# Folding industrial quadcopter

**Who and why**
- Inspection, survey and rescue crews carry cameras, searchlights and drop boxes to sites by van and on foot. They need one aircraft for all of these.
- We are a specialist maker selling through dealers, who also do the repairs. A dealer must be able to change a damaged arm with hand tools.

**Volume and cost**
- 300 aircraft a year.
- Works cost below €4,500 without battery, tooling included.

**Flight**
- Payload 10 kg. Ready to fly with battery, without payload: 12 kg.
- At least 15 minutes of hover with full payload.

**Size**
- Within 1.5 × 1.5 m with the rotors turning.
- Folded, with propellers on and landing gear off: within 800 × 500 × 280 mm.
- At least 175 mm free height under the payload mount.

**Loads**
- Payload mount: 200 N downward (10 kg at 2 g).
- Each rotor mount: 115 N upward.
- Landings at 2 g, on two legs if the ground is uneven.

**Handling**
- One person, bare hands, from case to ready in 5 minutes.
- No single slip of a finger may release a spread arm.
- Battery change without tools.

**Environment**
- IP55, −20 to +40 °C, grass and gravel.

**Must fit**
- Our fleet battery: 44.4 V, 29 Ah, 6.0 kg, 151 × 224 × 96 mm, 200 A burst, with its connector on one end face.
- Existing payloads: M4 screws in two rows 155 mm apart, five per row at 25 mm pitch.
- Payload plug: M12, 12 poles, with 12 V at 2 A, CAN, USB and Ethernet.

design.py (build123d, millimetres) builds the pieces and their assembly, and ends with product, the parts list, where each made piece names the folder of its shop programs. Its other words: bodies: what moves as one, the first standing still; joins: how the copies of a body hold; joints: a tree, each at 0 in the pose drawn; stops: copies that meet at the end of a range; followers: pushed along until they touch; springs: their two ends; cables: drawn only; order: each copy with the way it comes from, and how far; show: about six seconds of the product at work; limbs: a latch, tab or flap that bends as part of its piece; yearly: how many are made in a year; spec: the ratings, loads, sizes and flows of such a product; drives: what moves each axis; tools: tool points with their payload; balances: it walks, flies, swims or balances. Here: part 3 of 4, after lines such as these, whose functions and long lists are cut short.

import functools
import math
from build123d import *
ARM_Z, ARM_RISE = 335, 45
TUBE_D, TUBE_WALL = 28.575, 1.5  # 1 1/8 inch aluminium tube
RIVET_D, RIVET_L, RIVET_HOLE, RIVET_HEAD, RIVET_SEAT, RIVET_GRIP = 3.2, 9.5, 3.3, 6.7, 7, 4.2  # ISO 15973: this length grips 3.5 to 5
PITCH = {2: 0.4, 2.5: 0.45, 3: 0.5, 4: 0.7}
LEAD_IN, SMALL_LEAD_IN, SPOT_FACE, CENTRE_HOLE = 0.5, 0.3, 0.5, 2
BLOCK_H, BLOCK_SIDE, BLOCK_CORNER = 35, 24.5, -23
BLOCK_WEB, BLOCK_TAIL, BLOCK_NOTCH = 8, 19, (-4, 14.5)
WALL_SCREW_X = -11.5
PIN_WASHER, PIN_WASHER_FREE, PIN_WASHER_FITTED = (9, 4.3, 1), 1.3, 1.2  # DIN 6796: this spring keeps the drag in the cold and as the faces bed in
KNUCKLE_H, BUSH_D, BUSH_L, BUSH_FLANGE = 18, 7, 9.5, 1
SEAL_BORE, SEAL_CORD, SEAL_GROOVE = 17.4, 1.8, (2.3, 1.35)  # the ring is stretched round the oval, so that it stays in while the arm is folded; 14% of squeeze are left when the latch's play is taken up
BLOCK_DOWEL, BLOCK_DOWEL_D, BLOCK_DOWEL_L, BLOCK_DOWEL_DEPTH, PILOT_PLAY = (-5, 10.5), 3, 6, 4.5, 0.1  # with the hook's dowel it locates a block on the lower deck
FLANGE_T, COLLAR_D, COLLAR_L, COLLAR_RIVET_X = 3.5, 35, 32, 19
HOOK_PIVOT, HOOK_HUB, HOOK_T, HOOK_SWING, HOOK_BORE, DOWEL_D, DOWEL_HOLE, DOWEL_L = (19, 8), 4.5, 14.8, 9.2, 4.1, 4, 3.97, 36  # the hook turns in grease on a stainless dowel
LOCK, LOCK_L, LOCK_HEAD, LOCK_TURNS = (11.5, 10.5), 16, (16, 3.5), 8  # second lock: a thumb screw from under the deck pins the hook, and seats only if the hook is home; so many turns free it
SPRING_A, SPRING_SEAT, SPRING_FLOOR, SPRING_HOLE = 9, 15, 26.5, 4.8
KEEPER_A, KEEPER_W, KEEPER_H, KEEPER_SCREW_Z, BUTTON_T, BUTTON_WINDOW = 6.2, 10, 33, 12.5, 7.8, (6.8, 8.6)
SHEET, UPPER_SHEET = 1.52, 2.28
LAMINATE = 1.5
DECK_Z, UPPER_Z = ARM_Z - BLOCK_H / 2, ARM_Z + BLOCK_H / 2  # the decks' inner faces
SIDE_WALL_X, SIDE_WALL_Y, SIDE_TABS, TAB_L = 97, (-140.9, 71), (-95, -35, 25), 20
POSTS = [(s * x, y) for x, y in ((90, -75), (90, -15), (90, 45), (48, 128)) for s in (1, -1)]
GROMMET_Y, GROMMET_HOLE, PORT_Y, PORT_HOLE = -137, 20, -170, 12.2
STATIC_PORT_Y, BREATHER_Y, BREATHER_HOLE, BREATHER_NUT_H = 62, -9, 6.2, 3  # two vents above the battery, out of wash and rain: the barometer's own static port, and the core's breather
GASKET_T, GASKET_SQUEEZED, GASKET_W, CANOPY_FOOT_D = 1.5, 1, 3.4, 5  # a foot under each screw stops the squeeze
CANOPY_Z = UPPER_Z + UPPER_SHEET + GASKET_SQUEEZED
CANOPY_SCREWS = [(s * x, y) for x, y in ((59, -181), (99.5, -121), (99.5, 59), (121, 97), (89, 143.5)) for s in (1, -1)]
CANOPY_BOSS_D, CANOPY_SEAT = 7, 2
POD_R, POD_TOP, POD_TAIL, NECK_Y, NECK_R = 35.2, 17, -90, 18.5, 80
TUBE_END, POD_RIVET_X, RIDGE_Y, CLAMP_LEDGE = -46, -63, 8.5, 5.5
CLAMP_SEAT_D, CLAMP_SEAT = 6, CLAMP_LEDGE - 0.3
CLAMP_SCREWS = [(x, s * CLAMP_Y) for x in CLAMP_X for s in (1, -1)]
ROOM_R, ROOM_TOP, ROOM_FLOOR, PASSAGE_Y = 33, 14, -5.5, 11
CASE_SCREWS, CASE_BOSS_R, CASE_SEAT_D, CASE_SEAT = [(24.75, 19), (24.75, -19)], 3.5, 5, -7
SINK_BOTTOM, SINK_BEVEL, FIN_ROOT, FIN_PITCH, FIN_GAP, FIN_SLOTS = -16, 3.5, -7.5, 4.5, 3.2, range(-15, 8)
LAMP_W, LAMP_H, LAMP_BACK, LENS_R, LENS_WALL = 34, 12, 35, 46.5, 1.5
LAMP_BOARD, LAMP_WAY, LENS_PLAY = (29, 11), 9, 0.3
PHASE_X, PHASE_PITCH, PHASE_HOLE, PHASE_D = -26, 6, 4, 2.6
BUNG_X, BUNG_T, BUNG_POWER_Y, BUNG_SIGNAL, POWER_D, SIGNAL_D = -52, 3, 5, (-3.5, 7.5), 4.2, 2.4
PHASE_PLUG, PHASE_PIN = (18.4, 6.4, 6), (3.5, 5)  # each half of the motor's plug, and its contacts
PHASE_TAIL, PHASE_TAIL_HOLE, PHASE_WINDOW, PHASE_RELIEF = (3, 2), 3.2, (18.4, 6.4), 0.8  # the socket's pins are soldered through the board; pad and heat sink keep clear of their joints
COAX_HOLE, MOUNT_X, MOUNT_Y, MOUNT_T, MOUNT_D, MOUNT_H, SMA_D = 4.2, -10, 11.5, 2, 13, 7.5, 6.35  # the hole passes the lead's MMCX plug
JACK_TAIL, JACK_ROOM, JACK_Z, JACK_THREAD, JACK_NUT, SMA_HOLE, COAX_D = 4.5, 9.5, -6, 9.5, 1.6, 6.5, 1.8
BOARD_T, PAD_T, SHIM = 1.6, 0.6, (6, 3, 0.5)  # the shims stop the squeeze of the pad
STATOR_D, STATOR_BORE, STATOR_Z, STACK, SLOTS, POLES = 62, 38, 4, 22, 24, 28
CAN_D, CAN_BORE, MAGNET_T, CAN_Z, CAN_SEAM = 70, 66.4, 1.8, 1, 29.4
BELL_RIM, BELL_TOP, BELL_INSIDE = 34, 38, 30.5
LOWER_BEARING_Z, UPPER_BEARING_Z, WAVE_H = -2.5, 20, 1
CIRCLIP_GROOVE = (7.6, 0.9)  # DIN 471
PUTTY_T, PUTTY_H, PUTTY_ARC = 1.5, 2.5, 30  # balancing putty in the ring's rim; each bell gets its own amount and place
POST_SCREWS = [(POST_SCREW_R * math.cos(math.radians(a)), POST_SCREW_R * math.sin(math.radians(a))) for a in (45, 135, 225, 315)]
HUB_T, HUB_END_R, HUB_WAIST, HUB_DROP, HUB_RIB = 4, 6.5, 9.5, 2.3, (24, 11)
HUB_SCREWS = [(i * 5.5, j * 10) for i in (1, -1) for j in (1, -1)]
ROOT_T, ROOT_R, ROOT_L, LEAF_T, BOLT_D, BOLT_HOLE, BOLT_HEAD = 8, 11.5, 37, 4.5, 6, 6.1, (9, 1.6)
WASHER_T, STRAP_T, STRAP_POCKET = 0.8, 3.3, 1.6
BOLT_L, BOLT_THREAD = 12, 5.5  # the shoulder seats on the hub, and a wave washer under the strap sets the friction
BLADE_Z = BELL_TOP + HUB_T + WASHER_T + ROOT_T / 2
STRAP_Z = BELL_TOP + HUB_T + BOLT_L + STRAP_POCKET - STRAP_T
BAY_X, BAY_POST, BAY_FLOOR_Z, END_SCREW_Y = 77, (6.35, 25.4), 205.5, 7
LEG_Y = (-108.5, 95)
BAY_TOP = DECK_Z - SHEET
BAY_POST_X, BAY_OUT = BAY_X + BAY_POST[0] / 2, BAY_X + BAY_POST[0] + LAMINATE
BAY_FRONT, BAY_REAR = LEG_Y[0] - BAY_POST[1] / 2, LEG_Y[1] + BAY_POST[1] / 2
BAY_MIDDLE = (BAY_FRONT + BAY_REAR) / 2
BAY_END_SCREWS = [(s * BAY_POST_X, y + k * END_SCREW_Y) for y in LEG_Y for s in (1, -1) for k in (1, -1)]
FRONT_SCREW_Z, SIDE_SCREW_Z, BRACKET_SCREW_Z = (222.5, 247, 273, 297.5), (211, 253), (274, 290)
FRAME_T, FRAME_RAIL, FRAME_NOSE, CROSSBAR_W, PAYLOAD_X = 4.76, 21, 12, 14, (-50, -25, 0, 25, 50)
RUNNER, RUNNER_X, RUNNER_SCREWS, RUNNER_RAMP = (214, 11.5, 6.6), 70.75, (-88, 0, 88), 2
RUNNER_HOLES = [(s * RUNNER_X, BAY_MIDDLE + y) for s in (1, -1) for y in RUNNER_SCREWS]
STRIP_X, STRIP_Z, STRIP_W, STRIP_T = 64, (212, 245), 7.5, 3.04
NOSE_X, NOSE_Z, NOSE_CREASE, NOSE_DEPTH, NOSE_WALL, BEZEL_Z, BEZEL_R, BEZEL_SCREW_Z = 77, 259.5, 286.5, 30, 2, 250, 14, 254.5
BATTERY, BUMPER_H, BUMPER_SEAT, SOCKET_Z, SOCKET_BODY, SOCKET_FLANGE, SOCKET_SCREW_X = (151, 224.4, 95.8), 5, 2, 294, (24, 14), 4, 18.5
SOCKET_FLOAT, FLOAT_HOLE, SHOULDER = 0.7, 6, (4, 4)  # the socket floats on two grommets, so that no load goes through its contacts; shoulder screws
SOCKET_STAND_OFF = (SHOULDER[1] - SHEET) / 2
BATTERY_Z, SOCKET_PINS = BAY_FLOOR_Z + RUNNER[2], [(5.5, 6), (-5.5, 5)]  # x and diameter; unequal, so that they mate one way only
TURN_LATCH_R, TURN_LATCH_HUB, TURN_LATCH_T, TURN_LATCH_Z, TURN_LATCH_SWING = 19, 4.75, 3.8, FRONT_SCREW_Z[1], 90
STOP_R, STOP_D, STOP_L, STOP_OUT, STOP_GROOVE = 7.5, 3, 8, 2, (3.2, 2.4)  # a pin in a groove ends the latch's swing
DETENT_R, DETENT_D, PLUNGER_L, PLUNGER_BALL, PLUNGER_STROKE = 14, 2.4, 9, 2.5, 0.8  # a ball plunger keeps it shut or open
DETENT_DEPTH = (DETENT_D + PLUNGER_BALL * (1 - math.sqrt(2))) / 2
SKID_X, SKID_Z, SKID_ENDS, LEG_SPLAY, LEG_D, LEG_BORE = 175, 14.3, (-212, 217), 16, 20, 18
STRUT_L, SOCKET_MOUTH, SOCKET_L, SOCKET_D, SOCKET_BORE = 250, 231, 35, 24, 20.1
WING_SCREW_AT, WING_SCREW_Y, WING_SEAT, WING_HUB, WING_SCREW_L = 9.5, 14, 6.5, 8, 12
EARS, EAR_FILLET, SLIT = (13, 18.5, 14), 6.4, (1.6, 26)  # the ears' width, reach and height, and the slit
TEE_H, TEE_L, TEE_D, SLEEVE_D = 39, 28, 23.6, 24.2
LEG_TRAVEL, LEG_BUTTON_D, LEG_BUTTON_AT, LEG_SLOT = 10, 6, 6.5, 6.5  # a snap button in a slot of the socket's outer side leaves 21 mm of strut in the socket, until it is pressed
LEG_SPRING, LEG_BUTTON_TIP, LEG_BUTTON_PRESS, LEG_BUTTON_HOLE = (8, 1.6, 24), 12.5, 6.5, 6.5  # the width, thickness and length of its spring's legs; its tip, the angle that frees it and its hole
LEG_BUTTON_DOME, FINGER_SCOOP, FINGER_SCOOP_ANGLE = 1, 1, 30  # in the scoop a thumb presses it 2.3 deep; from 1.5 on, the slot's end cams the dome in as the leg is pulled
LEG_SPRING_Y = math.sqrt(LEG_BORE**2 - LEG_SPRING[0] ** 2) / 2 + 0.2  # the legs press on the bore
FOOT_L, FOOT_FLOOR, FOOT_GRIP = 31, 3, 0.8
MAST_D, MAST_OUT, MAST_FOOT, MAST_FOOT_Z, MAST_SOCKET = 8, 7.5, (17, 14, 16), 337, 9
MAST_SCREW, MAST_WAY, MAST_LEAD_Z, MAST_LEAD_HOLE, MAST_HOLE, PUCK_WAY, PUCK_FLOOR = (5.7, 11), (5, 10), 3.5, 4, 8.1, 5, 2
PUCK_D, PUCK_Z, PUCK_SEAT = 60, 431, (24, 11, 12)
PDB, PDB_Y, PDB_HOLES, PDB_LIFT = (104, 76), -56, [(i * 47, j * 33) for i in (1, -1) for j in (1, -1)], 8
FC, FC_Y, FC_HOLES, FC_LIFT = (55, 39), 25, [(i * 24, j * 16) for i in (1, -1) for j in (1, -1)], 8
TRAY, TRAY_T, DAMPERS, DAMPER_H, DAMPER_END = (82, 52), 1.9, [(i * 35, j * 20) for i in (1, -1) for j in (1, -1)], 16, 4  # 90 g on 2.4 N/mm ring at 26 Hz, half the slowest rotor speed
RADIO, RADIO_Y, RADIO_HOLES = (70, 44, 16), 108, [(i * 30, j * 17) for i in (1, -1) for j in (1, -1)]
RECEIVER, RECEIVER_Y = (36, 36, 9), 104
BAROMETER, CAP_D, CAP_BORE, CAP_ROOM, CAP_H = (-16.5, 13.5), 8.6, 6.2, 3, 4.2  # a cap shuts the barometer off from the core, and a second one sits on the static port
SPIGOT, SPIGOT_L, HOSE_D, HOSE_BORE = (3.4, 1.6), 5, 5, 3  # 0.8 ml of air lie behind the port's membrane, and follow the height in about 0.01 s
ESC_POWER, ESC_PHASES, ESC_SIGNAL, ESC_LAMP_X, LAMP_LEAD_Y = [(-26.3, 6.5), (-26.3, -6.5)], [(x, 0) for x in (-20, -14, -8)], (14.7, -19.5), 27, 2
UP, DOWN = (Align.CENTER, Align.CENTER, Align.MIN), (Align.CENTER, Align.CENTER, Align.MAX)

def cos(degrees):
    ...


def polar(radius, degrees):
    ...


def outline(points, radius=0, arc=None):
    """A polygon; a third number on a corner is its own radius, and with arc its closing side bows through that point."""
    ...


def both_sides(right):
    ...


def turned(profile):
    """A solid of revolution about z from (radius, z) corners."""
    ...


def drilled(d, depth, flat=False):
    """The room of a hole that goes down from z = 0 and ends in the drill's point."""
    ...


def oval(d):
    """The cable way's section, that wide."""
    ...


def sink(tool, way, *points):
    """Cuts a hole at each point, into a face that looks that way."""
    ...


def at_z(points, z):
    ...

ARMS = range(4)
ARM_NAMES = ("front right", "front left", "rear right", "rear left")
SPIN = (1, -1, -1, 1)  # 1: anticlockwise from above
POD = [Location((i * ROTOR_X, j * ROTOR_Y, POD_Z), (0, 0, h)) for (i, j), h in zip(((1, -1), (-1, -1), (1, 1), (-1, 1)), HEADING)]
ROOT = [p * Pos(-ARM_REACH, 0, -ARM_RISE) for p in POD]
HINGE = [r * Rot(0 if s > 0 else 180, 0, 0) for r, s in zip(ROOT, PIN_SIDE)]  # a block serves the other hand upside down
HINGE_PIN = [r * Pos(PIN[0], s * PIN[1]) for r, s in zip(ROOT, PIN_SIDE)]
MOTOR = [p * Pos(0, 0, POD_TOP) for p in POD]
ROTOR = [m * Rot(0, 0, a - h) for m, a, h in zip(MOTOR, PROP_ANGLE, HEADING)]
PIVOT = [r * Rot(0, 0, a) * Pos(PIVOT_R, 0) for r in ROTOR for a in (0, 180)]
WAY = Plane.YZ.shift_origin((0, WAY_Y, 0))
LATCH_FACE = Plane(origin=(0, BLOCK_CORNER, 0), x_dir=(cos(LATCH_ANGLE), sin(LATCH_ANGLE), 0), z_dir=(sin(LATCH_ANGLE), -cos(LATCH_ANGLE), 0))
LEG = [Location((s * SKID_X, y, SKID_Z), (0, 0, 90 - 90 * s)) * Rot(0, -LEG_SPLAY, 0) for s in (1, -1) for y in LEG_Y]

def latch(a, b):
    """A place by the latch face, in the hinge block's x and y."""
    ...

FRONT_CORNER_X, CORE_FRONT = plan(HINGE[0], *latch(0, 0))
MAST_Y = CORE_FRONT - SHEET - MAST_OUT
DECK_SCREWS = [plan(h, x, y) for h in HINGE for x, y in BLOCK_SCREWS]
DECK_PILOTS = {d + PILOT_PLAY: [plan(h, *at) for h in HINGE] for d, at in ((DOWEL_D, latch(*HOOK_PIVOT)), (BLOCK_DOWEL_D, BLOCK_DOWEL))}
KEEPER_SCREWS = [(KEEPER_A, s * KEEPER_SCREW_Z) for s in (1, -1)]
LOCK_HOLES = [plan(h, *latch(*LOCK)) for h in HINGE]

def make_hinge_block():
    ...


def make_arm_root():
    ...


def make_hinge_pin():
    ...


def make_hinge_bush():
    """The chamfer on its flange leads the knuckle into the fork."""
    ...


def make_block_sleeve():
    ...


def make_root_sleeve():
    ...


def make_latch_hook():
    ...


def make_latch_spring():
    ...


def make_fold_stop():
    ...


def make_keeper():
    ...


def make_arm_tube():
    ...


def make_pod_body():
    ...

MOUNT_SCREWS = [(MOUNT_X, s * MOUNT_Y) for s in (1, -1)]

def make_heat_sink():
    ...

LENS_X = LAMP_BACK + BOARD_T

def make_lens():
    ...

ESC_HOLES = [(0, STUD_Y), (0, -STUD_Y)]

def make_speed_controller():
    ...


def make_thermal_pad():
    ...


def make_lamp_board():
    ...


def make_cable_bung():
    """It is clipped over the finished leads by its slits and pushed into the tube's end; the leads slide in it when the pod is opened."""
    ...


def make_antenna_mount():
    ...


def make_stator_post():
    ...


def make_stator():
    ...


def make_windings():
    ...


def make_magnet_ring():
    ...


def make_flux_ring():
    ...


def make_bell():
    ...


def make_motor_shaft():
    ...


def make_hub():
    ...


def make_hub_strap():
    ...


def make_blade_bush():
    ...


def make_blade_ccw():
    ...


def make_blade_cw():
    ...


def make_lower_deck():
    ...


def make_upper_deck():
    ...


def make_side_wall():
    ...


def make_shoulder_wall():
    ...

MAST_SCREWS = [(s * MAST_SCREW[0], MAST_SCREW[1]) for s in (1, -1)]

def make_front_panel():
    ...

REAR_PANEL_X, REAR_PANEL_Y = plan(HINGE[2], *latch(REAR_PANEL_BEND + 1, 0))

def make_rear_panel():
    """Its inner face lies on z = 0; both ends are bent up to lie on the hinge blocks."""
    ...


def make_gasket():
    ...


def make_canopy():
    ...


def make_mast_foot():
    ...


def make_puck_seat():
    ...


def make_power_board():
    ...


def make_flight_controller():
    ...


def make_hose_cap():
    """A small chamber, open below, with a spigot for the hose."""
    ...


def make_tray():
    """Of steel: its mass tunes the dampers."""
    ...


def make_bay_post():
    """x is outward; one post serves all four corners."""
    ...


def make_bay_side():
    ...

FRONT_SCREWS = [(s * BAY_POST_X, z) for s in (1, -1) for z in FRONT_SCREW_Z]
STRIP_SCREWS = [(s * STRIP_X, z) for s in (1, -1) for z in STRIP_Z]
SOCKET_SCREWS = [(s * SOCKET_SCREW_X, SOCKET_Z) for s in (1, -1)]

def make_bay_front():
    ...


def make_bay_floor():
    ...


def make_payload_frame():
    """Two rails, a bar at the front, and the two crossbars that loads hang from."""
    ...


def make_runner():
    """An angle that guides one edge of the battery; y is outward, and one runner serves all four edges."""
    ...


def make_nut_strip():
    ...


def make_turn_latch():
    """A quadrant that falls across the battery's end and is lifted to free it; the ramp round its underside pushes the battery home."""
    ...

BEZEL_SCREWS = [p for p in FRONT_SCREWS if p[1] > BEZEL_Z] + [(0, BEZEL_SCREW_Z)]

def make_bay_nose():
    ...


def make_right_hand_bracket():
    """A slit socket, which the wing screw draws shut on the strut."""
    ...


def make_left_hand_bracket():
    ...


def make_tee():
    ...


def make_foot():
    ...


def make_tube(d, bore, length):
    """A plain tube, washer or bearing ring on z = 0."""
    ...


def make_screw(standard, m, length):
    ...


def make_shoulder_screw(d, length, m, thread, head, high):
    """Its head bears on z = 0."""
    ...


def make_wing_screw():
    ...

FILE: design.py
def make_lock_screw():
    """Its head bears on z = 0; the knurl is not drawn"""
    r, high = LOCK_HEAD[0] / 2, LOCK_HEAD[1]
    return turned([(0, -LOCK_L), (1.6, -LOCK_L), (2, 0.4 - LOCK_L), (2, 0), (r - 0.4, 0), (r, 0.4), (r, high - 0.4), (r - 0.4, high), (0, high)])


def make_balance_putty():
    with BuildPart() as putty:
        with BuildSketch(Plane.XZ):
            with Locations((CAN_BORE / 2, CAN_Z)):
                Rectangle(PUTTY_T, PUTTY_H, align=(Align.MAX, Align.MIN))
        revolve(axis=Axis.Z, revolution_arc=PUTTY_ARC)
    return putty.part


def make_static_hose():
    """It rises from the static port, and its bow leaves the flight controller free on the dampers."""
    span, rise = math.dist(*(at[:2] for at in HOSE_CAPS)), HOSE_CAPS[1][2] - HOSE_CAPS[0][2]
    spring_line = rise + SPIGOT_L + 1
    with BuildPart() as hose:
        with BuildLine(Plane.XZ) as path:
            Line((0, 0), (0, spring_line))
            TangentArc((0, spring_line), (span, spring_line), tangent=(0, 1))
            Line((span, spring_line), (span, rise))
        with BuildSketch():
            Circle(HOSE_D / 2)
            Circle(HOSE_BORE / 2, mode=Mode.SUBTRACT)
        sweep(path=path.line)
    return hose.part


def make_hexagon(flats, m, high):
    """A nut or standoff on z = 0."""
    with BuildPart() as hexagon:
        with BuildSketch():
            RegularPolygon(flats / 2, 6, major_radius=False)
            Circle(m / 2, mode=Mode.SUBTRACT)
        extrude(amount=high)
    return hexagon.part


def make_lock_nut():
    """ISO 10511 M4 on z = 0; the collar holds its nylon insert."""
    with BuildPart() as nut:
        add(make_hexagon(7, 4, 3.2))
        add(turned([(4 / 2, 3.2), (3.3, 3.2), (3.3, 5, 0.5), (4 / 2, 5)]))
    return nut.part


def make_conical_washer():
    """Unloaded, with its outer edge on z = 0."""
    d, bore, thick = PIN_WASHER
    return turned([(d / 2, 0), (d / 2, thick), (bore / 2, PIN_WASHER_FREE), (bore / 2, PIN_WASHER_FREE - thick)])


def make_rivet():
    r, back = RIVET_D / 2, -RIVET_GRIP
    return turned([(0, 0.4), (1, 0.4), (1, 1.3), (2.2, 1.05), (RIVET_HEAD / 2, 0.45), (RIVET_HEAD / 2, 0), (r, 0), (r, back - 0.15), (2.3, back - 0.8), (1.7, 1 - RIVET_L), (0, 1 - RIVET_L)])


def make_strut():
    with BuildPart() as strut:
        add(make_tube(LEG_D, LEG_BORE, STRUT_L))
        chamfer(strut.faces().sort_by(Axis.Z)[0].outer_wire().edges(), LEAD_IN)
        sink(drilled(LEG_BUTTON_HOLE, LEG_D / 4), (0, 1, 0), (0, LEG_D / 2, STRUT_L - LEG_BUTTON_AT))
    return strut.part


def make_leg_button():
    """A springy U that lies in the strut; its domed button looks along y."""
    (wide, thick, long), r = LEG_SPRING, LEG_BUTTON_D / 2
    with BuildPart() as button:
        with BuildSketch(Plane.YZ):
            for half, mode in ((LEG_SPRING_Y, Mode.ADD), (LEG_SPRING_Y - thick, Mode.SUBTRACT)):
                with Locations((0, -long)):
                    Circle(half, mode=mode)
                    Rectangle(2 * half, long + r + 0.5, align=(Align.CENTER, Align.MIN), mode=mode)
        extrude(amount=wide / 2, both=True)
        with BuildSketch():
            with BuildLine():
                Polyline((0, LEG_BUTTON_TIP), (0, LEG_SPRING_Y), (r, LEG_SPRING_Y), (r, LEG_BUTTON_TIP - LEG_BUTTON_DOME))
                TangentArc((0, LEG_BUTTON_TIP), (r, LEG_BUTTON_TIP - LEG_BUTTON_DOME), tangent=(1, 0))
            make_face()
        revolve(axis=Axis.Y)
    return button.part


def make_plunger_body():
    r = PLUNGER_BALL / 2
    with BuildPart() as body:
        Cylinder(4 / 2, PLUNGER_L, align=DOWN)
        chamfer(body.edges().filter_by(GeomType.CIRCLE), 0.3)
        add(turned([(0, 0), (r - 0.02, 0), (r - 0.02, -0.15), (r + 0.05, -0.15), (r + 0.05, -5.5), (0, -5.5)]), mode=Mode.SUBTRACT)  # the rolled lip keeps the ball
        with Locations((0, 0, -PLUNGER_L)):
            Box(5, 0.6, 0.7, align=UP, mode=Mode.SUBTRACT)
    return body.part


def make_plunger_ball():
    with BuildPart() as ball:
        with Locations((0, 0, PLUNGER_STROKE - PLUNGER_BALL / 2)):
            Sphere(PLUNGER_BALL / 2)
    return ball.part


def make_clip(bore, d, thick, gap):
    with BuildPart() as clip:
        add(make_tube(d, bore, thick))
        Box(gap, d, thick, align=(Align.CENTER, Align.MAX, Align.MIN), mode=Mode.SUBTRACT)
    return clip.part


def make_dowel(d, length):
    r = d / 2
    return turned([(0, 0), (r - 0.3, 0), (r, 0.3), (r, length - 0.3), (r - 0.3, length), (0, length)])


def make_o_ring():
    path = oval(SEAL_BORE + SEAL_CORD).wire()
    with BuildPart() as ring:
        with BuildSketch(Plane(origin=path @ 0, z_dir=path % 0)):
            Circle(SEAL_CORD / 2)
        sweep(path=path)
    return ring.part


def make_wave_washer():
    wave = (WAVE_H - 0.25) / 2
    rims = [Edge.make_spline([(*polar(r, a), wave + wave * cos(3 * a)) for a in range(0, 360, 10)], periodic=True) for r in (7.65, 9.3)]
    with BuildPart() as washer:
        extrude(Face.make_surface_from_curves(*rims), amount=0.25, dir=(0, 0, 1))
    return washer.part


def make_grommet():
    r = GROMMET_HOLE / 2
    return turned([(7.5, -2, 0.4), (12.5, -2, 0.8), (12.5, 0), (r, 0), (r, SHEET), (12.5, SHEET), (12.5, SHEET + 2, 0.8), (7.5, SHEET + 2, 0.4)])


def make_hole_plug(hole, wall, bore=0):
    """A soft plug or grommet; its head lies under z = 0, and a bead catches behind the wall."""
    r = hole / 2 + 0.05
    return turned([(bore / 2, -0.8), (r + 0.8, -0.8, 0.3), (r + 0.8, 0), (r, 0), (r, wall), (r + 0.35, wall + 0.2), (r - 0.3, wall + 1.2), (bore / 2, wall + 1.2)])


def make_bumper():
    return turned([(1.45, 0), (5, 0), (4.5, BUMPER_H), (2.6, BUMPER_H), (2.6, BUMPER_SEAT), (1.45, BUMPER_SEAT)])


def make_damper():
    with BuildPart() as damper:
        add(turned([(0, 0), (4, 0), (4, DAMPER_END), (3.4, DAMPER_H / 2), (4, DAMPER_H - DAMPER_END), (4, DAMPER_H), (0, DAMPER_H)]))
        sink(drilled(3, DAMPER_END, flat=True), (0, 0, 1), (0, 0, DAMPER_H))
        sink(drilled(3, DAMPER_END, flat=True), (0, 0, -1), (0, 0, 0))
    return damper.part


def make_float_grommet():
    bore, hole, lip = SHOULDER[0] / 2, FLOAT_HOLE / 2, SOCKET_STAND_OFF
    return turned([(bore, -lip), (hole + 1.5, -lip, 0.4), (hole + 1.5, 0), (hole, 0), (hole, SHEET), (hole + 1.5, SHEET), (hole + 1.5, SHEET + lip, 0.4), (bore, SHEET + lip)])


def make_breather():
    """Its head lies under z = 0; air passes the membrane from the holes in its flats."""
    with BuildPart() as breather:
        with BuildSketch():
            RegularPolygon(5, 6, major_radius=False)
        extrude(amount=-4.5)
        Cylinder(6 / 2, 7, align=UP)
        sink(drilled(3, 9.5, flat=True), (0, 0, 1), (0, 0, 7))
        sink(drilled(1.5, 11), (0, 1, 0), (0, 5, -2.2))
    return breather.part


def phase_housing():
    """A square corner keys the two halves of the motor's plug."""
    x, y = PHASE_PLUG[0] / 2, PHASE_PLUG[1] / 2
    return outline([(-x, -y, 0), (x, -y), (x, y), (-x, y)], 2.5)


PHASE_PINS = [(k * PHASE_PITCH, 0) for k in (-1, 0, 1)]


def make_phase_socket():
    with BuildPart() as socket:
        extrude(phase_housing(), PHASE_PLUG[2], dir=(0, 0, 1))
        sink(drilled(PHASE_PIN[0], PHASE_PIN[1] + 0.3, flat=True), (0, 0, 1), *at_z(PHASE_PINS, PHASE_PLUG[2]))
        with Locations(*PHASE_PINS):
            Cylinder(PHASE_TAIL[0] / 2, PHASE_TAIL[1], align=DOWN)
        chamfer(socket.edges().group_by(Axis.Z)[0], SMALL_LEAD_IN)
    return socket.part


def make_phase_plug():
    """Its contacts are crimped on the motor's leads, pass the holes in the pod and click into the housing."""
    with BuildPart() as plug:
        extrude(phase_housing(), PHASE_PLUG[2], dir=(0, 0, 1))
        with Locations(*PHASE_PINS):
            Cylinder(PHASE_PIN[0] / 2, PHASE_PIN[1], align=DOWN)
        chamfer(plug.edges().group_by(Axis.Z)[0], LEAD_IN)
    return plug.part


def make_battery():
    """Its front face is on y = 0."""
    wide, long, high = BATTERY
    with BuildPart() as pack:
        Box(wide, long, high, align=(Align.CENTER, Align.MIN, Align.MIN))
        fillet(pack.edges().filter_by(Axis.Y), 3)
        chamfer(pack.faces().sort_by(Axis.Y)[0].edges(), 1.5)
        with Locations(*[(s * wide / 2, long / 2, TURN_LATCH_Z - BATTERY_Z) for s in (1, -1)]):  # recessed sides
            Box(3, long, 50, mode=Mode.SUBTRACT)
        with BuildSketch(Plane.XZ):  # its half of the connector
            with Locations((0, SOCKET_Z - BATTERY_Z)):
                RectangleRounded(SOCKET_BODY[0] + 0.4, SOCKET_BODY[1] + 0.4, 3.2)
        extrude(amount=-12, mode=Mode.SUBTRACT)
        with BuildSketch(Plane.XZ):  # room for the socket's flange
            with Locations((0, SOCKET_Z - BATTERY_Z)):
                RectangleRounded(2 * SOCKET_SCREW_X + 12, SOCKET_BODY[1] + 6, 3)
        extrude(amount=-2.5, mode=Mode.SUBTRACT)
        for x, d in SOCKET_PINS:
            sink(drilled(d, 20, flat=True), (0, -1, 0), (x, 0, SOCKET_Z - BATTERY_Z))
        with BuildSketch(Plane.XY.offset(high * 0.6)):  # handle
            add(outline(both_sides([(50, long - 1), (42, long + 19, 8)])))
            add(outline(both_sides([(41, long), (36, long + 13, 4)])), mode=Mode.SUBTRACT)
        extrude(amount=7, both=True)
        with Locations((0, long, high * 0.25)):  # power button and charge gauge
            Cylinder(6, 2, rotation=(90, 0, 0))
            with Locations(*[(14 + 6 * k, 0, 0) for k in range(4)]):
                Box(4, 1, 2)
    return pack.part


def make_battery_socket():
    """Its flange lies inside the panel, below z = 0; the chamfered nose centres it in the battery before the pins touch."""
    with BuildPart() as socket:
        with BuildSketch():
            RectangleRounded(*SOCKET_BODY, 3)
        extrude(amount=22.5)
        with BuildSketch():
            RectangleRounded(*SOCKET_BODY, 3)
        extrude(amount=-BUMPER_H - 10)
        chamfer(socket.edges().group_by(Axis.Z)[0], 1.2)
        for x, d in SOCKET_PINS:
            with Locations((x, 0, 0)):
                Cylinder(d / 2, BUMPER_H + 18, align=DOWN)
        chamfer(socket.edges().group_by(Axis.Z)[0], 1)
        with BuildSketch():
            RectangleRounded(2 * SOCKET_SCREW_X + 9, SOCKET_BODY[1] + 3, 3)
            with Locations((SOCKET_SCREW_X, 0), (-SOCKET_SCREW_X, 0)):
                Circle(3 / 2, mode=Mode.SUBTRACT)
        extrude(amount=-SOCKET_FLANGE)
    return socket.part


def make_payload_socket():
    return turned([(0, -3), (5, -3), (5, -2), (8.5, -2), (8.5, 0), (6, 0), (6, 8), (4, 8), (4, 11), (0, 11)])


def make_radio():
    long, wide, high = RADIO
    with BuildPart() as radio:
        with BuildSketch():
            RectangleRounded(long, wide, 3)
        extrude(amount=high)
        with Locations((0, 0, high)):
            with GridLocations(5, 1, 12, 1):
                Box(2.5, wide, 3, align=DOWN, mode=Mode.SUBTRACT)
        with Locations((22, -wide / 2, 7), (-22, -wide / 2, 7)):  # MMCX antenna ports
            Cylinder(2, 8, rotation=(90, 0, 0))
        sink(drilled(3, 6, flat=True), (0, 0, -1), *at_z(RADIO_HOLES, 0))
    return radio.part


def make_receiver():
    with BuildPart() as receiver:
        with BuildSketch():
            RectangleRounded(*RECEIVER[:2], 3)
        extrude(amount=RECEIVER[2] - 4)
        Box(25, 25, RECEIVER[2], align=UP)  # patch antenna
    return receiver.part


def make_puck():
    r = PUCK_D / 2
    with BuildPart() as puck:
        with BuildSketch(Plane.XZ):
            with BuildLine():
                Polyline((0, 0), (r - 8, 0), (r - 1.5, 4), (r - 1.5, 8.5))
                Spline((r - 1.5, 8.5), (r - 9, 13.3), (0, 16), tangents=((-0.6, 1), (-1, 0)))
                Line((0, 16), (0, 0))
            make_face()
        revolve(axis=Axis.Z)
        with BuildSketch(Plane.XY.offset(12.5)):  # heading mark
            with Locations((0, -15)):
                SlotOverall(10, 3.4, rotation=90)
        extrude(amount=5, mode=Mode.SUBTRACT)
    return puck.part


def make_light_ring():
    return turned([(PUCK_D / 2 - 1.5, 5), (PUCK_D / 2 + 0.3, 5.5), (PUCK_D / 2 + 0.3, 7.5), (PUCK_D / 2 - 1.5, 8)])


def make_antenna_jack():
    with BuildPart() as jack:
        with BuildSketch():
            RegularPolygon(4, 6, major_radius=False)
        extrude(amount=2)
        Cylinder(1.7, JACK_TAIL, align=UP)
        Cylinder(SMA_D / 2, JACK_THREAD, align=DOWN)
    return jack.part


def make_antenna():
    return turned([(SMA_D / 2, 0), (5.3, 0), (5.3, -18.5), (4.2, -20), (4.2, -31.5), (3.2, -33.5), (3, -108, 1.5), (0, -108), (0, -7), (SMA_D / 2, -7)])


# ================================================================ Where the pieces go
SIDES, FRONT_ARMS, REAR_ARMS = (1, -1), (0, 1), (2, 3)
UNDER, FLIP = Rot(180, 0, 0), Rot(0, 180, 0)
DECK_TOP, PDB_Z, TRAY_Z = UPPER_Z + UPPER_SHEET, DECK_Z + PDB_LIFT, DECK_Z + DAMPER_H
FC_Z, FRAME_Z = TRAY_Z + TRAY_T + FC_LIFT, BAY_FLOOR_Z - LAMINATE - FRAME_T
CORNERS = [(s, y) for s in SIDES for y in LEG_Y]
PDB_SPOTS, FC_SPOTS, DAMPER_SPOTS, RADIO_SPOTS = ([(x, y + at) for x, y in holes] for holes, at in ((PDB_HOLES, PDB_Y), (FC_HOLES, FC_Y), (DAMPERS, FC_Y), (RADIO_HOLES, RADIO_Y)))
MAST_Z = MAST_FOOT_Z + MAST_FOOT[2] - MAST_SOCKET
VENT_SPOTS = [(0, STATIC_PORT_Y), (0, BREATHER_Y)]
HOSE_CAPS = [(*VENT_SPOTS[0], DECK_Z + BREATHER_NUT_H), (BAROMETER[0], FC_Y + BAROMETER[1], FC_Z + BOARD_T)]
HOSE = Plane(origin=HOSE_CAPS[0], x_dir=(HOSE_CAPS[1][0], HOSE_CAPS[1][1] - STATIC_PORT_Y, 0), z_dir=(0, 0, 1)).offset(CAP_H).location
COAX_EXIT = [p * Pos(POD_RIVET_X, 0, SINK_BOTTOM) for p in POD]
ANTENNA = [COAX_EXIT[i] for i in REAR_ARMS]
COAX_WALL, ESC_Z = TUBE_WALL - TUBE_D / 2 - SINK_BOTTOM, ROOM_FLOOR + SHIM[2]


def facing(point, normal, x_dir=None):
    """A place whose z looks along the normal."""
    return Plane(origin=point, z_dir=normal, x_dir=x_dir).location


def on_latch_face(a, z, out):
    return LATCH_FACE.location * Pos(-a, z, out)


def on_bay_front(x, z, out):
    return facing((x, BAY_FRONT - out, z), (0, -1, 0), (1, 0, 0))


def on_bay_rear(s, out, up=0):
    """At a battery latch's pivot, or so far above it."""
    return facing((s * BAY_POST_X, BAY_REAR + out, TURN_LATCH_Z + up), (0, 1, 0), (-1, 0, 0) if s > 0 else (0, 0, 1))


def on_pod_nose(x):
    return facing((x, 0, -(LAMP_H + LENS_PLAY) / 2), (1, 0, 0), (0, 1, 0))


EAR_SIDE = (1, -1, -1, 1)  # the ears of one side face each other
WING_SCREW = [leg * facing((EARS[0] / 2, s * WING_SCREW_Y, SOCKET_MOUTH + WING_SCREW_AT), (1, 0, 0), (0, 1, 0)) for leg, s in zip(LEG, EAR_SIDE)]
STRUT = [leg * Pos(0, 0, SLEEVE_D / 2) * Rot(0, 0, -90) for leg in LEG]
LEG_BUTTON = [place * Pos(0, 0, STRUT_L - LEG_BUTTON_AT) for place in STRUT]
PHASE_SOCKET = Pos(*ESC_PHASES[1], ESC_Z + BOARD_T)
COLLAR_RIVETS = [r * facing((COLLAR_RIVET_X, s * (COLLAR_D / 2 - SPOT_FACE), 0), (0, s, 0)) for r in ROOT for s in SIDES]
SPRING = [h * facing((*latch(SPRING_A, SPRING_SEAT), 0), -LATCH_FACE.z_dir) for h in HINGE]
LOCK_SCREW = [Pos(x, y, BAY_TOP) * UNDER for x, y in LOCK_HOLES]
RUNNERS = [Pos(s * RUNNER_X, BAY_MIDDLE, z) * Rot(0, 0, -90 * s) * turn for z, turn in ((BAY_FLOOR_Z, Pos()), (BAY_TOP, FLIP)) for s in SIDES]

if __name__ == "__main__":
    button = functools.cache(lambda m, length: make_screw("ISO7380", m, length))
    cap = functools.cache(lambda m, length: make_screw("ISO4762", m, length))
    sunk = functools.cache(lambda m, length: make_screw("ISO10642", m, length))
    block, root, hook, pin, keeper, fold_stop, tube = make_hinge_block(), make_arm_root(), make_latch_hook(), make_hinge_pin(), make_keeper(), make_fold_stop(), make_arm_tube()
    spring, dowel, o_ring, bush, rivet = make_latch_spring(), make_dowel(DOWEL_D, DOWEL_L), make_o_ring(), make_hinge_bush(), make_rivet()
    block_dowel, pin_washer, pin_nut = make_dowel(BLOCK_DOWEL_D, BLOCK_DOWEL_L), make_conical_washer(), make_lock_nut()
    blade_bush, phase_socket, phase_plug = make_blade_bush(), make_phase_socket(), make_phase_plug()
    pod_body, heat_sink, pad, controller, lamp, lens = make_pod_body(), make_heat_sink(), make_thermal_pad(), make_speed_controller(), make_lamp_board(), make_lens()
    post, stator, windings, magnets, ring, bell, shaft = make_stator_post(), make_stator(), make_windings(), make_magnet_ring(), make_flux_ring(), make_bell(), make_motor_shaft()
    lower_inner, lower_outer, upper_inner, upper_outer = make_tube(12.5, 8, 7), make_tube(22, 12.5, 7), make_tube(11.5, 8, 6), make_tube(19, 11.5, 6)
    wave, circlip, blade_spring = make_wave_washer(), make_clip(CIRCLIP_GROOVE[0], 10.6, 0.8, 1.5), make_tube(12, 6.4, 0.5)

    hub, strap, ccw, cw, washer, bolt = make_hub(), make_hub_strap(), make_blade_ccw(), make_blade_cw(), make_tube(12, 6.4, WASHER_T), make_shoulder_screw(BOLT_D, BOLT_L, 4, BOLT_THREAD, *BOLT_HEAD)
    mount, jack, jack_nut, antenna, shim, bung = make_antenna_mount(), make_antenna_jack(), make_hexagon(8, SMA_D, JACK_NUT), make_antenna(), make_tube(*SHIM), make_cable_bung()
    blank_plug, coax_grommet, phase_grommet = make_hole_plug(COAX_HOLE, COAX_WALL), make_hole_plug(COAX_HOLE, COAX_WALL, COAX_D), make_hole_plug(PHASE_HOLE, POD_TOP - ROOM_TOP, PHASE_D)
    block_sleeve, root_sleeve, lock_screw, putty = make_block_sleeve(), make_root_sleeve(), make_lock_screw(), make_balance_putty()
    breather, breather_nut, hose_cap = make_breather(), make_hexagon(10, 6, BREATHER_NUT_H), make_hose_cap()
    side_wall, shoulder_wall, deck_post, pdb_post, fc_post, damper = make_side_wall(), make_shoulder_wall(), make_hexagon(5.5, 3, BLOCK_H), make_hexagon(5.5, 3, PDB_LIFT), make_hexagon(5, 2.5, FC_LIFT), make_damper()
    bay_post, bay_side, runner, strip, bumper, turn_latch = make_bay_post(), make_bay_side(), make_runner(), make_nut_strip(), make_bumper(), make_turn_latch()
    shoulder_screw, stop_pin, plunger, ball, float_grommet = make_shoulder_screw(*SHOULDER, 3, 5, 7, 3), make_dowel(STOP_D, STOP_L), make_plunger_body(), make_plunger_ball(), make_float_grommet()
    right_bracket, left_bracket, tee, foot, wing_screw = make_right_hand_bracket(), make_left_hand_bracket(), make_tee(), make_foot(), make_wing_screw()
    strut, leg_button, skid = make_strut(), make_leg_button(), make_tube(LEG_D, LEG_BORE, SKID_ENDS[1] - SKID_ENDS[0] - 2 * FOOT_FLOOR)
    assembly = Compound(children=[
        Pos(0, 0, BAY_TOP) * make_lower_deck(),  # Lower deck-1
        Pos(0, 0, UPPER_Z) * make_upper_deck(),  # Upper deck-1
        *[Pos(x, y, DECK_Z) * deck_post for x, y in POSTS],  # Deck post
        *[Pos(x, y, BAY_TOP) * UNDER * button(3, 6) for x, y in POSTS],  # Deck post screw
        *[Pos(x, y, DECK_TOP) * button(3, 6) for x, y in POSTS],  # Deck post screw
        *[Pos(x, y, BAY_TOP) * UNDER * button(3, 8) for x, y in DECK_SCREWS],  # Block screw
        *[Pos(x, y, DECK_TOP) * button(3, 8) for x, y in DECK_SCREWS],  # Block screw
        *[facing((s * SIDE_WALL_X - LAMINATE / 2, 0, ARM_Z), (1, 0, 0), (0, 1, 0)) * side_wall for s in SIDES],  # Side wall
        *[HINGE[i] * facing((0, BLOCK_SIDE, 0), (0, 1, 0), (1, 0, 0)) * shoulder_wall for i in REAR_ARMS],  # Shoulder wall
        *[HINGE[i] * facing((0, BLOCK_SIDE, 0), (0, 1, 0), (1, 0, 0)) * fold_stop for i in FRONT_ARMS],  # Fold stop
        *[HINGE[i] * facing((WALL_SCREW_X, BLOCK_SIDE + (SHEET if i in FRONT_ARMS else LAMINATE), 0), (0, 1, 0)) * button(3, 6) for i in ARMS],  # Wall screw
        facing((0, CORE_FRONT, ARM_Z), (0, -1, 0), (1, 0, 0)) * make_front_panel(),  # Front panel-1
        facing((0, REAR_PANEL_Y, ARM_Z), (0, 1, 0), (-1, 0, 0)) * make_rear_panel(),  # Rear panel-1
        Pos(0, 0, DECK_TOP - (GASKET_T - GASKET_SQUEEZED) / 2) * make_gasket(),  # Gasket-1
        Pos(0, 0, 0) * make_canopy(),  # Canopy-1
        *[Pos(x, y, CANOPY_Z + CANOPY_SEAT) * cap(2, 5) for x, y in CANOPY_SCREWS],  # Canopy screw
        *[h * block for h in HINGE],  # Hinge block
        *[h * hook for h in HINGE],  # Latch hook
        *[Pos(x, y, UPPER_Z - DOWEL_L) * dowel for x, y in DECK_PILOTS[DOWEL_D + PILOT_PLAY]],  # Hook dowel
        *[Pos(x, y, DECK_Z + BLOCK_DOWEL_DEPTH - BLOCK_DOWEL_L) * block_dowel for x, y in DECK_PILOTS[BLOCK_DOWEL_D + PILOT_PLAY]],  # Block dowel
        *[place * spring for place in SPRING],  # Latch spring
        *[h * WAY.offset(-SEAL_GROOVE[1] / 2).location * o_ring for h in HINGE],  # Hinge seal
        *[h * WAY.offset(-BLOCK_WEB).location * block_sleeve for h in HINGE],  # Block sleeve
        *[h * on_latch_face(KEEPER_A, 0, SHEET) * keeper for h in HINGE],  # Keeper
        *[h * on_latch_face(a, z, 2 * SHEET) * button(3, 8) for h in HINGE for a, z in KEEPER_SCREWS],  # Keeper screw
        *[place * lock_screw for place in LOCK_SCREW],  # Lock screw
        *[p * Pos(0, 0, BLOCK_H / 2) * pin for p in HINGE_PIN],  # Hinge pin
        *[p * Pos(0, 0, -BLOCK_H / 2) * UNDER * pin_washer for p in HINGE_PIN],  # Hinge washer
        *[p * Pos(0, 0, -BLOCK_H / 2 - PIN_WASHER_FITTED) * UNDER * pin_nut for p in HINGE_PIN],  # Hinge nut
        *[h * root for h in HINGE],  # Arm root
        *[p * turn * Pos(0, 0, KNUCKLE_H / 2) * bush for p in HINGE_PIN for turn in (Pos(), UNDER)],  # Hinge bush
        *[h * WAY.location * root_sleeve for h in HINGE],  # Root sleeve
        *[r * tube for r in ROOT],  # Arm tube
        *[place * rivet for place in COLLAR_RIVETS],  # Collar rivet
        *[p * Pos(POD_RIVET_X, 0, POD_TOP) * rivet for p in POD],  # Pod rivet
        *[p * pod_body for p in POD],  # Pod body
        *[p * heat_sink for p in POD],  # Heat sink
        *[p * Pos(x, y, CLAMP_SEAT) * cap(3, 12) for p in POD for x, y in CLAMP_SCREWS],  # Clamp screw
        *[p * Pos(x, y, CASE_SEAT) * UNDER * cap(2.5, 12) for p in POD for x, y in CASE_SCREWS],  # Case screw
        *[p * facing((BUNG_X, 0, 0), (1, 0, 0), (0, 1, 0)) * bung for p in POD],  # Cable bung
        *[p * Pos(PHASE_X, k * PHASE_PITCH, POD_TOP) * UNDER * phase_grommet for p in POD for k in (-1, 0, 1)],  # Phase grommet
        *[p * Pos(0, 0, ROOM_FLOOR) * pad for p in POD],  # Thermal pad
        *[p * Pos(x, y, ROOM_FLOOR) * shim for p in POD for x, y in ESC_HOLES],  # Controller shim
        *[p * Pos(0, 0, ESC_Z) * controller for p in POD],  # Speed controller
        *[p * Pos(x, y, ESC_Z + BOARD_T) * button(3, 8) for p in POD for x, y in ESC_HOLES],  # Controller screw
        *[p * PHASE_SOCKET * phase_socket for p in POD],  # Phase socket
        *[p * PHASE_SOCKET * Pos(0, 0, PHASE_PLUG[2]) * phase_plug for p in POD],  # Phase plug
        *[p * on_pod_nose(LAMP_BACK) * lamp for p in POD],  # Lamp board
        *[POD[i] * on_pod_nose(LENS_X) * lens for i in FRONT_ARMS],  # Red lens
        *[POD[i] * on_pod_nose(LENS_X) * lens for i in REAR_ARMS],  # Green lens
        *[COAX_EXIT[i] * blank_plug for i in FRONT_ARMS],  # Blanking plug
        *[a * coax_grommet for a in ANTENNA],  # Coax grommet
        *[a * mount for a in ANTENNA],  # Antenna mount
        *[a * Pos(x, y, -MOUNT_T) * UNDER * cap(2, 5) for a in ANTENNA for x, y in MOUNT_SCREWS],  # Mount screw
        *[a * Pos(0, 0, JACK_Z) * jack for a in ANTENNA],  # Antenna jack
        *[a * Pos(0, 0, -MOUNT_H - JACK_NUT) * jack_nut for a in ANTENNA],  # Jack nut
        *[a * Pos(0, 0, -MOUNT_H - JACK_NUT) * antenna for a in ANTENNA],  # Antenna
        *[m * post for m in MOTOR],  # Stator post
        *[p * Pos(x, y, ROOM_TOP) * UNDER * button(3, 8) for p in POD for x, y in POST_SCREWS],  # Motor screw
        *[m * Pos(0, 0, STATOR_Z) * stator for m in MOTOR],  # Stator
        *[m * Pos(0, 0, STATOR_Z) * windings for m in MOTOR],  # Windings
        *[m * Pos(0, 0, UPPER_BEARING_Z - WAVE_H) * wave for m in MOTOR],  # Preload washer
        *[m * Pos(0, 0, UPPER_BEARING_Z) * upper_outer for m in MOTOR],  # Upper bearing outer
        *[m * Pos(0, 0, UPPER_BEARING_Z) * upper_inner for m in MOTOR],  # Upper bearing inner
        *[m * Pos(0, 0, LOWER_BEARING_Z) * lower_outer for m in MOTOR],  # Lower bearing outer
        *[m * Pos(0, 0, LOWER_BEARING_Z) * lower_inner for m in MOTOR],  # Lower bearing inner
        *[r * shaft for r in ROTOR],  # Motor shaft
        *[r * Pos(0, 0, LOWER_BEARING_Z - 0.8) * circlip for r in ROTOR],  # Shaft circlip
        *[r * bell for r in ROTOR],  # Bell
        *[r * ring for r in ROTOR],  # Flux ring
        *[r * Pos(0, 0, STATOR_Z) * magnets for r in ROTOR],  # Magnets
        *[r * putty for r in ROTOR],  # Balance putty
        *[r * Pos(0, 0, BELL_TOP) * hub for r in ROTOR],  # Hub
        *[r * Pos(x, y, BELL_TOP + HUB_T) * cap(3, 10) for r in ROTOR for x, y in HUB_SCREWS],  # Hub screw
        *[p * Pos(0, 0, z) * washer for p in PIVOT for z in (BELL_TOP + HUB_T, BLADE_Z + ROOT_T / 2)],  # Blade washer
        *[p * Pos(0, 0, BLADE_Z + ROOT_T / 2 + WASHER_T) * blade_spring for p in PIVOT],  # Blade spring
        *[p * Pos(0, 0, BLADE_Z) * ccw for k, p in enumerate(PIVOT) if SPIN[k // 2] > 0],  # Blade CCW
        *[p * Pos(0, 0, BLADE_Z) * cw for k, p in enumerate(PIVOT) if SPIN[k // 2] < 0],  # Blade CW
        *[p * Pos(0, 0, BLADE_Z) * blade_bush for p in PIVOT],  # Blade bush
        *[r * Pos(0, 0, STRAP_Z) * strap for r in ROTOR],  # Hub strap
        *[p * Pos(0, 0, STRAP_Z + STRAP_T - STRAP_POCKET) * bolt for p in PIVOT],  # Blade bolt
        Pos(0, CORE_FRONT - SHEET, MAST_FOOT_Z) * make_mast_foot(),  # Mast foot-1
        *[facing((x, CORE_FRONT, MAST_FOOT_Z + z), (0, 1, 0)) * button(2.5, 5) for x, z in MAST_SCREWS],  # Mast screw
        facing((0, CORE_FRONT, MAST_FOOT_Z + MAST_LEAD_Z), (0, -1, 0)) * make_hole_plug(MAST_LEAD_HOLE, SHEET, SIGNAL_D),  # Mast grommet-1
        Pos(0, MAST_Y, MAST_Z) * make_tube(MAST_D, MAST_D - 2, PUCK_Z - PUCK_FLOOR - MAST_Z),  # Mast-1
        Pos(0, MAST_Y, PUCK_Z) * make_puck_seat(),  # Puck seat-1
        Pos(0, MAST_Y, PUCK_Z) * make_puck(),  # GNSS puck-1
        Pos(0, MAST_Y, PUCK_Z) * make_light_ring(),  # Puck light-1
        Pos(0, RECEIVER_Y, DECK_TOP) * make_receiver(),  # Second receiver-1
        Pos(0, RADIO_Y, DECK_Z) * make_radio(),  # Radio-1
        *[Pos(x, y, BAY_TOP) * UNDER * button(3, 6) for x, y in RADIO_SPOTS],  # Radio screw
        *[Pos(x, y, DECK_Z) * pdb_post for x, y in PDB_SPOTS],  # Board post
        Pos(0, PDB_Y, PDB_Z) * make_power_board(),  # Power board-1
        *[Pos(x, y, BAY_TOP) * UNDER * button(3, 5) for x, y in PDB_SPOTS],  # Board screw
        *[Pos(x, y, PDB_Z + BOARD_T) * button(3, 5) for x, y in PDB_SPOTS],  # Board screw
        *[Pos(x, y, DECK_Z) * damper for x, y in DAMPER_SPOTS],  # Damper
        Pos(0, FC_Y, TRAY_Z) * make_tray(),  # Tray-1
        *[Pos(x, y, BAY_TOP) * UNDER * button(3, 5) for x, y in DAMPER_SPOTS],  # Damper screw
        *[Pos(x, y, TRAY_Z + TRAY_T) * button(3, 5) for x, y in DAMPER_SPOTS],  # Damper screw
        *[Pos(x, y, TRAY_Z + TRAY_T) * fc_post for x, y in FC_SPOTS],  # Tray post
        Pos(0, FC_Y, FC_Z) * make_flight_controller(),  # Flight controller-1
        *[Pos(x, y, TRAY_Z) * UNDER * button(2.5, 5) for x, y in FC_SPOTS],  # Tray screw
        *[Pos(x, y, FC_Z + BOARD_T) * button(2.5, 5) for x, y in FC_SPOTS],  # Tray screw
        Pos(0, GROMMET_Y, BAY_TOP) * make_grommet(),  # Grommet-1
        Pos(0, PORT_Y, BAY_TOP) * make_payload_socket(),  # Payload socket-1
        Pos(0, PORT_Y, DECK_Z) * make_hexagon(15, 12, 3),  # Payload socket nut-1
        *[Pos(x, y, BAY_TOP) * breather for x, y in VENT_SPOTS],  # Breather
        *[Pos(x, y, DECK_Z) * breather_nut for x, y in VENT_SPOTS],  # Breather nut
        *[Pos(*at) * hose_cap for at in HOSE_CAPS],  # Hose cap
        HOSE * make_static_hose(),  # Static hose-1
        *[Pos(s * BAY_POST_X, y, BAY_FLOOR_Z) * Rot(0, 0, 90 - 90 * s) * bay_post for s, y in CORNERS],  # Bay post
        *[Pos(x, y, DECK_Z) * button(3, 8) for x, y in BAY_END_SCREWS],  # Bay top screw
        *[Pos(x, y, FRAME_Z) * UNDER * sunk(3, 12) for x, y in BAY_END_SCREWS],  # Bay floor screw
        *[facing((s * (BAY_OUT - LAMINATE), BAY_MIDDLE, BAY_FLOOR_Z), (s, 0, 0), (0, s, 0)) * bay_side for s in SIDES],  # Bay side
        *[facing((s * BAY_OUT, y, z), (s, 0, 0)) * button(2.5, 6) for s, y in CORNERS for z in SIDE_SCREW_Z],  # Bay side screw
        on_bay_front(0, BAY_FLOOR_Z, 0) * make_bay_front(),  # Bay front-1
        on_bay_front(0, BAY_FLOOR_Z, SHEET) * make_bay_nose(),  # Bay nose-1
        *[on_bay_front(x, z, SHEET) * button(3, 6) for x, z in FRONT_SCREWS if z < BEZEL_Z],  # Bay front screw
        *[on_bay_front(x, z, SHEET + NOSE_WALL) * button(3, 8) for x, z in BEZEL_SCREWS[:-1]],  # Nose screw
        on_bay_front(0, BEZEL_SCREW_Z, SHEET + NOSE_WALL) * button(3, 6),  # Nose middle screw-1
        on_bay_front(0, BEZEL_SCREW_Z, -2.4) * make_hexagon(5.5, 3, 2.4),  # Nose nut-1
        *[on_bay_front(s * STRIP_X, sum(STRIP_Z) / 2, SHEET) * strip for s in SIDES],  # Nut strip
        *[on_bay_front(x, z, 0) * FLIP * bumper for x, z in STRIP_SCREWS],  # Battery bumper
        *[on_bay_front(x, z, -BUMPER_SEAT) * FLIP * button(2.5, 6) for x, z in STRIP_SCREWS],  # Bumper screw
        on_bay_front(0, SOCKET_Z, -SOCKET_STAND_OFF) * make_battery_socket(),  # Battery socket-1
        *[on_bay_front(x, z, 0) * float_grommet for x, z in SOCKET_SCREWS],  # Socket grommet
        *[on_bay_front(x, z, SHEET + SOCKET_STAND_OFF) * shoulder_screw for x, z in SOCKET_SCREWS],  # Socket screw
        Pos(0, 0, BAY_FLOOR_Z - LAMINATE) * make_bay_floor(),  # Bay floor-1
        Pos(0, 0, FRAME_Z) * make_payload_frame(),  # Payload frame-1
        *[place * runner for place in RUNNERS],  # Runner
        *[Pos(x, y, FRAME_Z) * UNDER * button(2.5, 12) for x, y in RUNNER_HOLES],  # Lower runner screw
        *[Pos(x, y, DECK_Z) * button(2.5, 8) for x, y in RUNNER_HOLES],  # Upper runner screw
        Pos(0, BAY_REAR - BATTERY[1], BATTERY_Z) * make_battery(),  # Battery-1
        *[on_bay_rear(s, 0) * turn_latch for s in SIDES],  # Turn latch
        *[on_bay_rear(s, STOP_OUT - STOP_L, STOP_R) * stop_pin for s in SIDES],  # Latch stop
        *[on_bay_rear(s, 0, DETENT_R) * plunger for s in SIDES],  # Latch plunger
        *[on_bay_rear(s, DETENT_DEPTH - PLUNGER_STROKE, DETENT_R) * ball for s in SIDES],  # Latch ball
        *[on_bay_rear(s, SHOULDER[1]) * shoulder_screw for s in SIDES],  # Latch screw
        *[leg * Pos(0, 0, SOCKET_MOUTH + SOCKET_L) * right_bracket for leg, s in zip(LEG, EAR_SIDE) if s > 0],  # Right-hand bracket
        *[leg * Pos(0, 0, SOCKET_MOUTH + SOCKET_L) * left_bracket for leg, s in zip(LEG, EAR_SIDE) if s < 0],  # Left-hand bracket
        *[facing((s * BAY_X, y, z), (-s, 0, 0)) * sunk(4, 16) for s, y in CORNERS for z in BRACKET_SCREW_Z],  # Bracket screw
        *[place * strut for place in STRUT],  # Strut
        *[place * leg_button for place in LEG_BUTTON],  # Leg button
        *[leg * tee for leg in LEG],  # Tee
        *[facing((s * SKID_X, SKID_ENDS[0] + FOOT_FLOOR, SKID_Z), (0, 1, 0)) * skid for s in SIDES],  # Skid
        *[facing((s * SKID_X, y, SKID_Z), (0, -y, 0)) * foot for s in SIDES for y in SKID_ENDS],  # Foot
        *[place * wing_screw for place in WING_SCREW],  # Wing screw
    ])


# ================================================================ Names
def some(name, numbers):
    return [f"{name}-{k + 1}" for k in numbers]


def every(name, count, first=0):
    return some(name, range(first, first + count))


def of(k, *names, each=1):
    """The copies that belong to arm, leg or side number k."""
    return [copy for name in names for copy in every(name, each, k * each)]


def pair(k, first, second, how):
    return [*of(k, first, second), how]


def blade_name(k):
    return f"Blade {'CCW' if SPIN[k // 2] > 0 else 'CW'}-{k // 4 * 2 + k % 2 + 1}"


def lens_name(i):
    return f"{'Red' if i in FRONT_ARMS else 'Green'} lens-{i % 2 + 1}"


def bracket_name(n):
    return f"{'Right' if EAR_SIDE[n] > 0 else 'Left'}-hand bracket-{n // 2 + 1}"


def plug_name(i):
    return f"{'Blanking plug' if i in FRONT_ARMS else 'Coax grommet'}-{i % 2 + 1}"


SIDE_NAMES = ("right", "left")
ARM, HOOKS, LOCKS, ROTORS, FOLD = ([f"{name} {what}" for name in ARM_NAMES] for what in ("arm", "latch", "lock", "rotor", "fold"))
BLADES = [f"{name} blade {k}" for name in ARM_NAMES for k in (1, 2)]
LEGS, BAY_LATCHES, BALLS = ([f"{name} {what}" for name in SIDE_NAMES] for what in ("leg", "battery latch", "detent ball"))
WINGS, LEG_BUTTONS = ([f"{end} {name} {what}" for name in SIDE_NAMES for end in ("front", "rear")] for what in ("wing screw", "leg button"))


# ================================================================ Pieces
BLACK, CARBON = "#242427 anodised aluminium", "#1c1c1e plastic"


def made(name, material, finish, **more):
    return {name: {"folder": name.lower().replace(" ", "_").replace("-", "_"), "material": material, "finish": finish, **more}}


def bought(name, what, material, finish, grams, **more):
    return {name: {"bought": what, "material": material, "finish": finish, "grams": grams, **more}}


def thread(male, d, start, end, pitch=None):
    return {"male": male, "d": d, "pitch": pitch or PITCH[d], "from": list(start), "to": list(end)}


def both_ends(m, length, depth):
    return [thread(False, m, (0, 0, 0), (0, 0, depth)), thread(False, m, (0, 0, length), (0, 0, length - depth))]


MOTOR_KIT = "frameless outrunner motor kit 6222, 24 slots, 28 poles, 150 rpm/V, 12S, 1.9 N m"

GNSS_KIT = "GNSS receiver with compass and status light, 60 mm puck, 5 V"
PLUNGER = "ball plunger M4 x 9, slot, steel, 4 to 9 N"
SMA_PITCH = 0.706  # 1/4-36 UNS
# Every thread in metal takes medium thread locker, which also seals it; it is not drawn
SCREWS = {"Deck post screw": "ISO7380 M3x6", "Block screw": "ISO7380 M3x8", "Wall screw": "ISO7380 M3x6", "Canopy screw": "ISO4762 M2x5", "Keeper screw": "ISO7380 M3x8", "Clamp screw": "ISO4762 M3x12",
          "Case screw": "ISO4762 M2.5x12", "Controller screw": "ISO7380 M3x8", "Mount screw": "ISO4762 M2x5", "Motor screw": "ISO7380 M3x8", "Hub screw": "ISO4762 M3x10", "Mast screw": "ISO7380 M2.5x5",
          "Radio screw": "ISO7380 M3x6", "Board screw": "ISO7380 M3x5", "Damper screw": "ISO7380 M3x5", "Tray screw": "ISO7380 M2.5x5", "Bay top screw": "ISO7380 M3x8", "Bay floor screw": "ISO10642 M3x12",
          "Bay side screw": "ISO7380 M2.5x6", "Bay front screw": "ISO7380 M3x6", "Nose screw": "ISO7380 M3x8", "Nose middle screw": "ISO7380 M3x6", "Bumper screw": "ISO7380 M2.5x6",
          "Lower runner screw": "ISO7380 M2.5x12", "Upper runner screw": "ISO7380 M2.5x8", "Bracket screw": "ISO10642 M4x16"}
BRIGHT_SCREWS = ("Lower runner screw", "Bay side screw", "Bay front screw", "Nose screw", "Nose middle screw")
PIECES = {
    **{name: entry for names, material, finish in (
        (("Hinge block", "Pod body", "Heat sink", "Antenna mount", "Stator post", "Bell", "Arm tube", "Mast foot", "Puck seat", "Right-hand bracket", "Left-hand bracket", "Payload frame",
          "Nut strip", "Turn latch"), "aluminium 6061-T6", BLACK),
        (("Arm root", "Latch hook", "Hub", "Hub strap", "Lower deck", "Upper deck", "Fold stop", "Bay post", "Bay front"), "aluminium 7075-T6", BLACK),
        (("Front panel", "Rear panel", "Keeper"), "aluminium 5052-H32", BLACK),
        (("Side wall", "Shoulder wall", "Bay side", "Bay floor"), "phenolic laminate", CARBON),
        (("Canopy", "Bay nose"), "PC-ABS", "#333336 plastic"),
        (("Blade CCW", "Blade CW"), "PA6-GF30", "#444447 plastic"),
        (("Tee",), "PA6-GF30", "#1c1c1e plastic"),
        (("Foot",), "rubber EPDM", "#262629 rubber"),
        (("Gasket",), "foam", "black rubber"),  # closed-cell EPDM
        (("Thermal pad", "Cable bung"), "silicone", "grey rubber"),  # the pad is filled to conduct heat
        (("Runner",), "acetal (POM)", "black plastic"),
        (("Hinge pin", "Motor shaft"), "stainless steel 420", "stainless steel"),
        (("Flux ring",), "mild steel S235", "#1c1c1e paint"),
        (("Latch spring", "Tray"), "stainless steel 304", "stainless steel"),
        (("Hinge bush",), "phosphor bronze", "bronze"),
        (("Blade bush",), "brass C360", "brass"),
        (("Block sleeve", "Root sleeve"), "PA12", "black plastic"),
        (("Speed controller", "Lamp board", "Power board", "Flight controller"), "FR4", "green plastic"),
    ) for one in names for name, entry in made(one, material, finish).items()},
    **made("Leg button", "PA12", "black plastic", flexible=True),
    **made("Hose cap", "PA12", "black plastic"),
    "Red lens": {"folder": "lens", "material": "PC", "finish": "#f0381c plastic"},
    "Green lens": {"folder": "lens", "material": "PC", "finish": "#1f7a3c plastic"},
    **{name: {"bought": size, "finish": "stainless steel" if name in BRIGHT_SCREWS else "blackened steel"} for name, size in SCREWS.items()},
    "Nose nut": {"bought": "ISO4032 M3"},
    "Hinge nut": {"bought": "ISO10511 M4", "finish": "#242427 zinc flake steel"},
    **bought("Hinge washer", "conical spring washer DIN 6796 M4, 9 x 4.3 x 1", "spring steel", "#242427 zinc flake steel", 0.39, flexible=True),
    "Blade spring": {"bought": "DIN137 M6", "finish": "blackened steel"},
    **{f"{where} bearing {ring}": {"bought": size} for where, size in (("Lower", "BEARING 608"), ("Upper", "BEARING 698")) for ring in ("outer", "inner")},  # 2RS; balls and seals are not drawn
    **bought("Stator", MOTOR_KIT, "laminated silicon steel", "steel", 138),
    **bought("Windings", MOTOR_KIT, "copper, varnished", "copper", 90),
    **bought("Magnets", MOTOR_KIT, "sintered NdFeB", "nickel", 51),
    **bought("Preload washer", "wave spring washer for bearing 626, 18.6 x 15.3 x 0.25, 25 N", "spring steel", "steel", 0.172, flexible=True),  # the 698 has the 626's outside
    **bought("Shaft circlip", "shaft circlip DIN 471 8 x 0.8, groove 7.6 x 0.9", "spring steel", "blackened steel", 0.235, flexible=True),
    **bought("Hook dowel", "dowel pin DIN 7, 4 m6 x 36, stainless A4", "stainless steel 316", "stainless steel", 3.6),
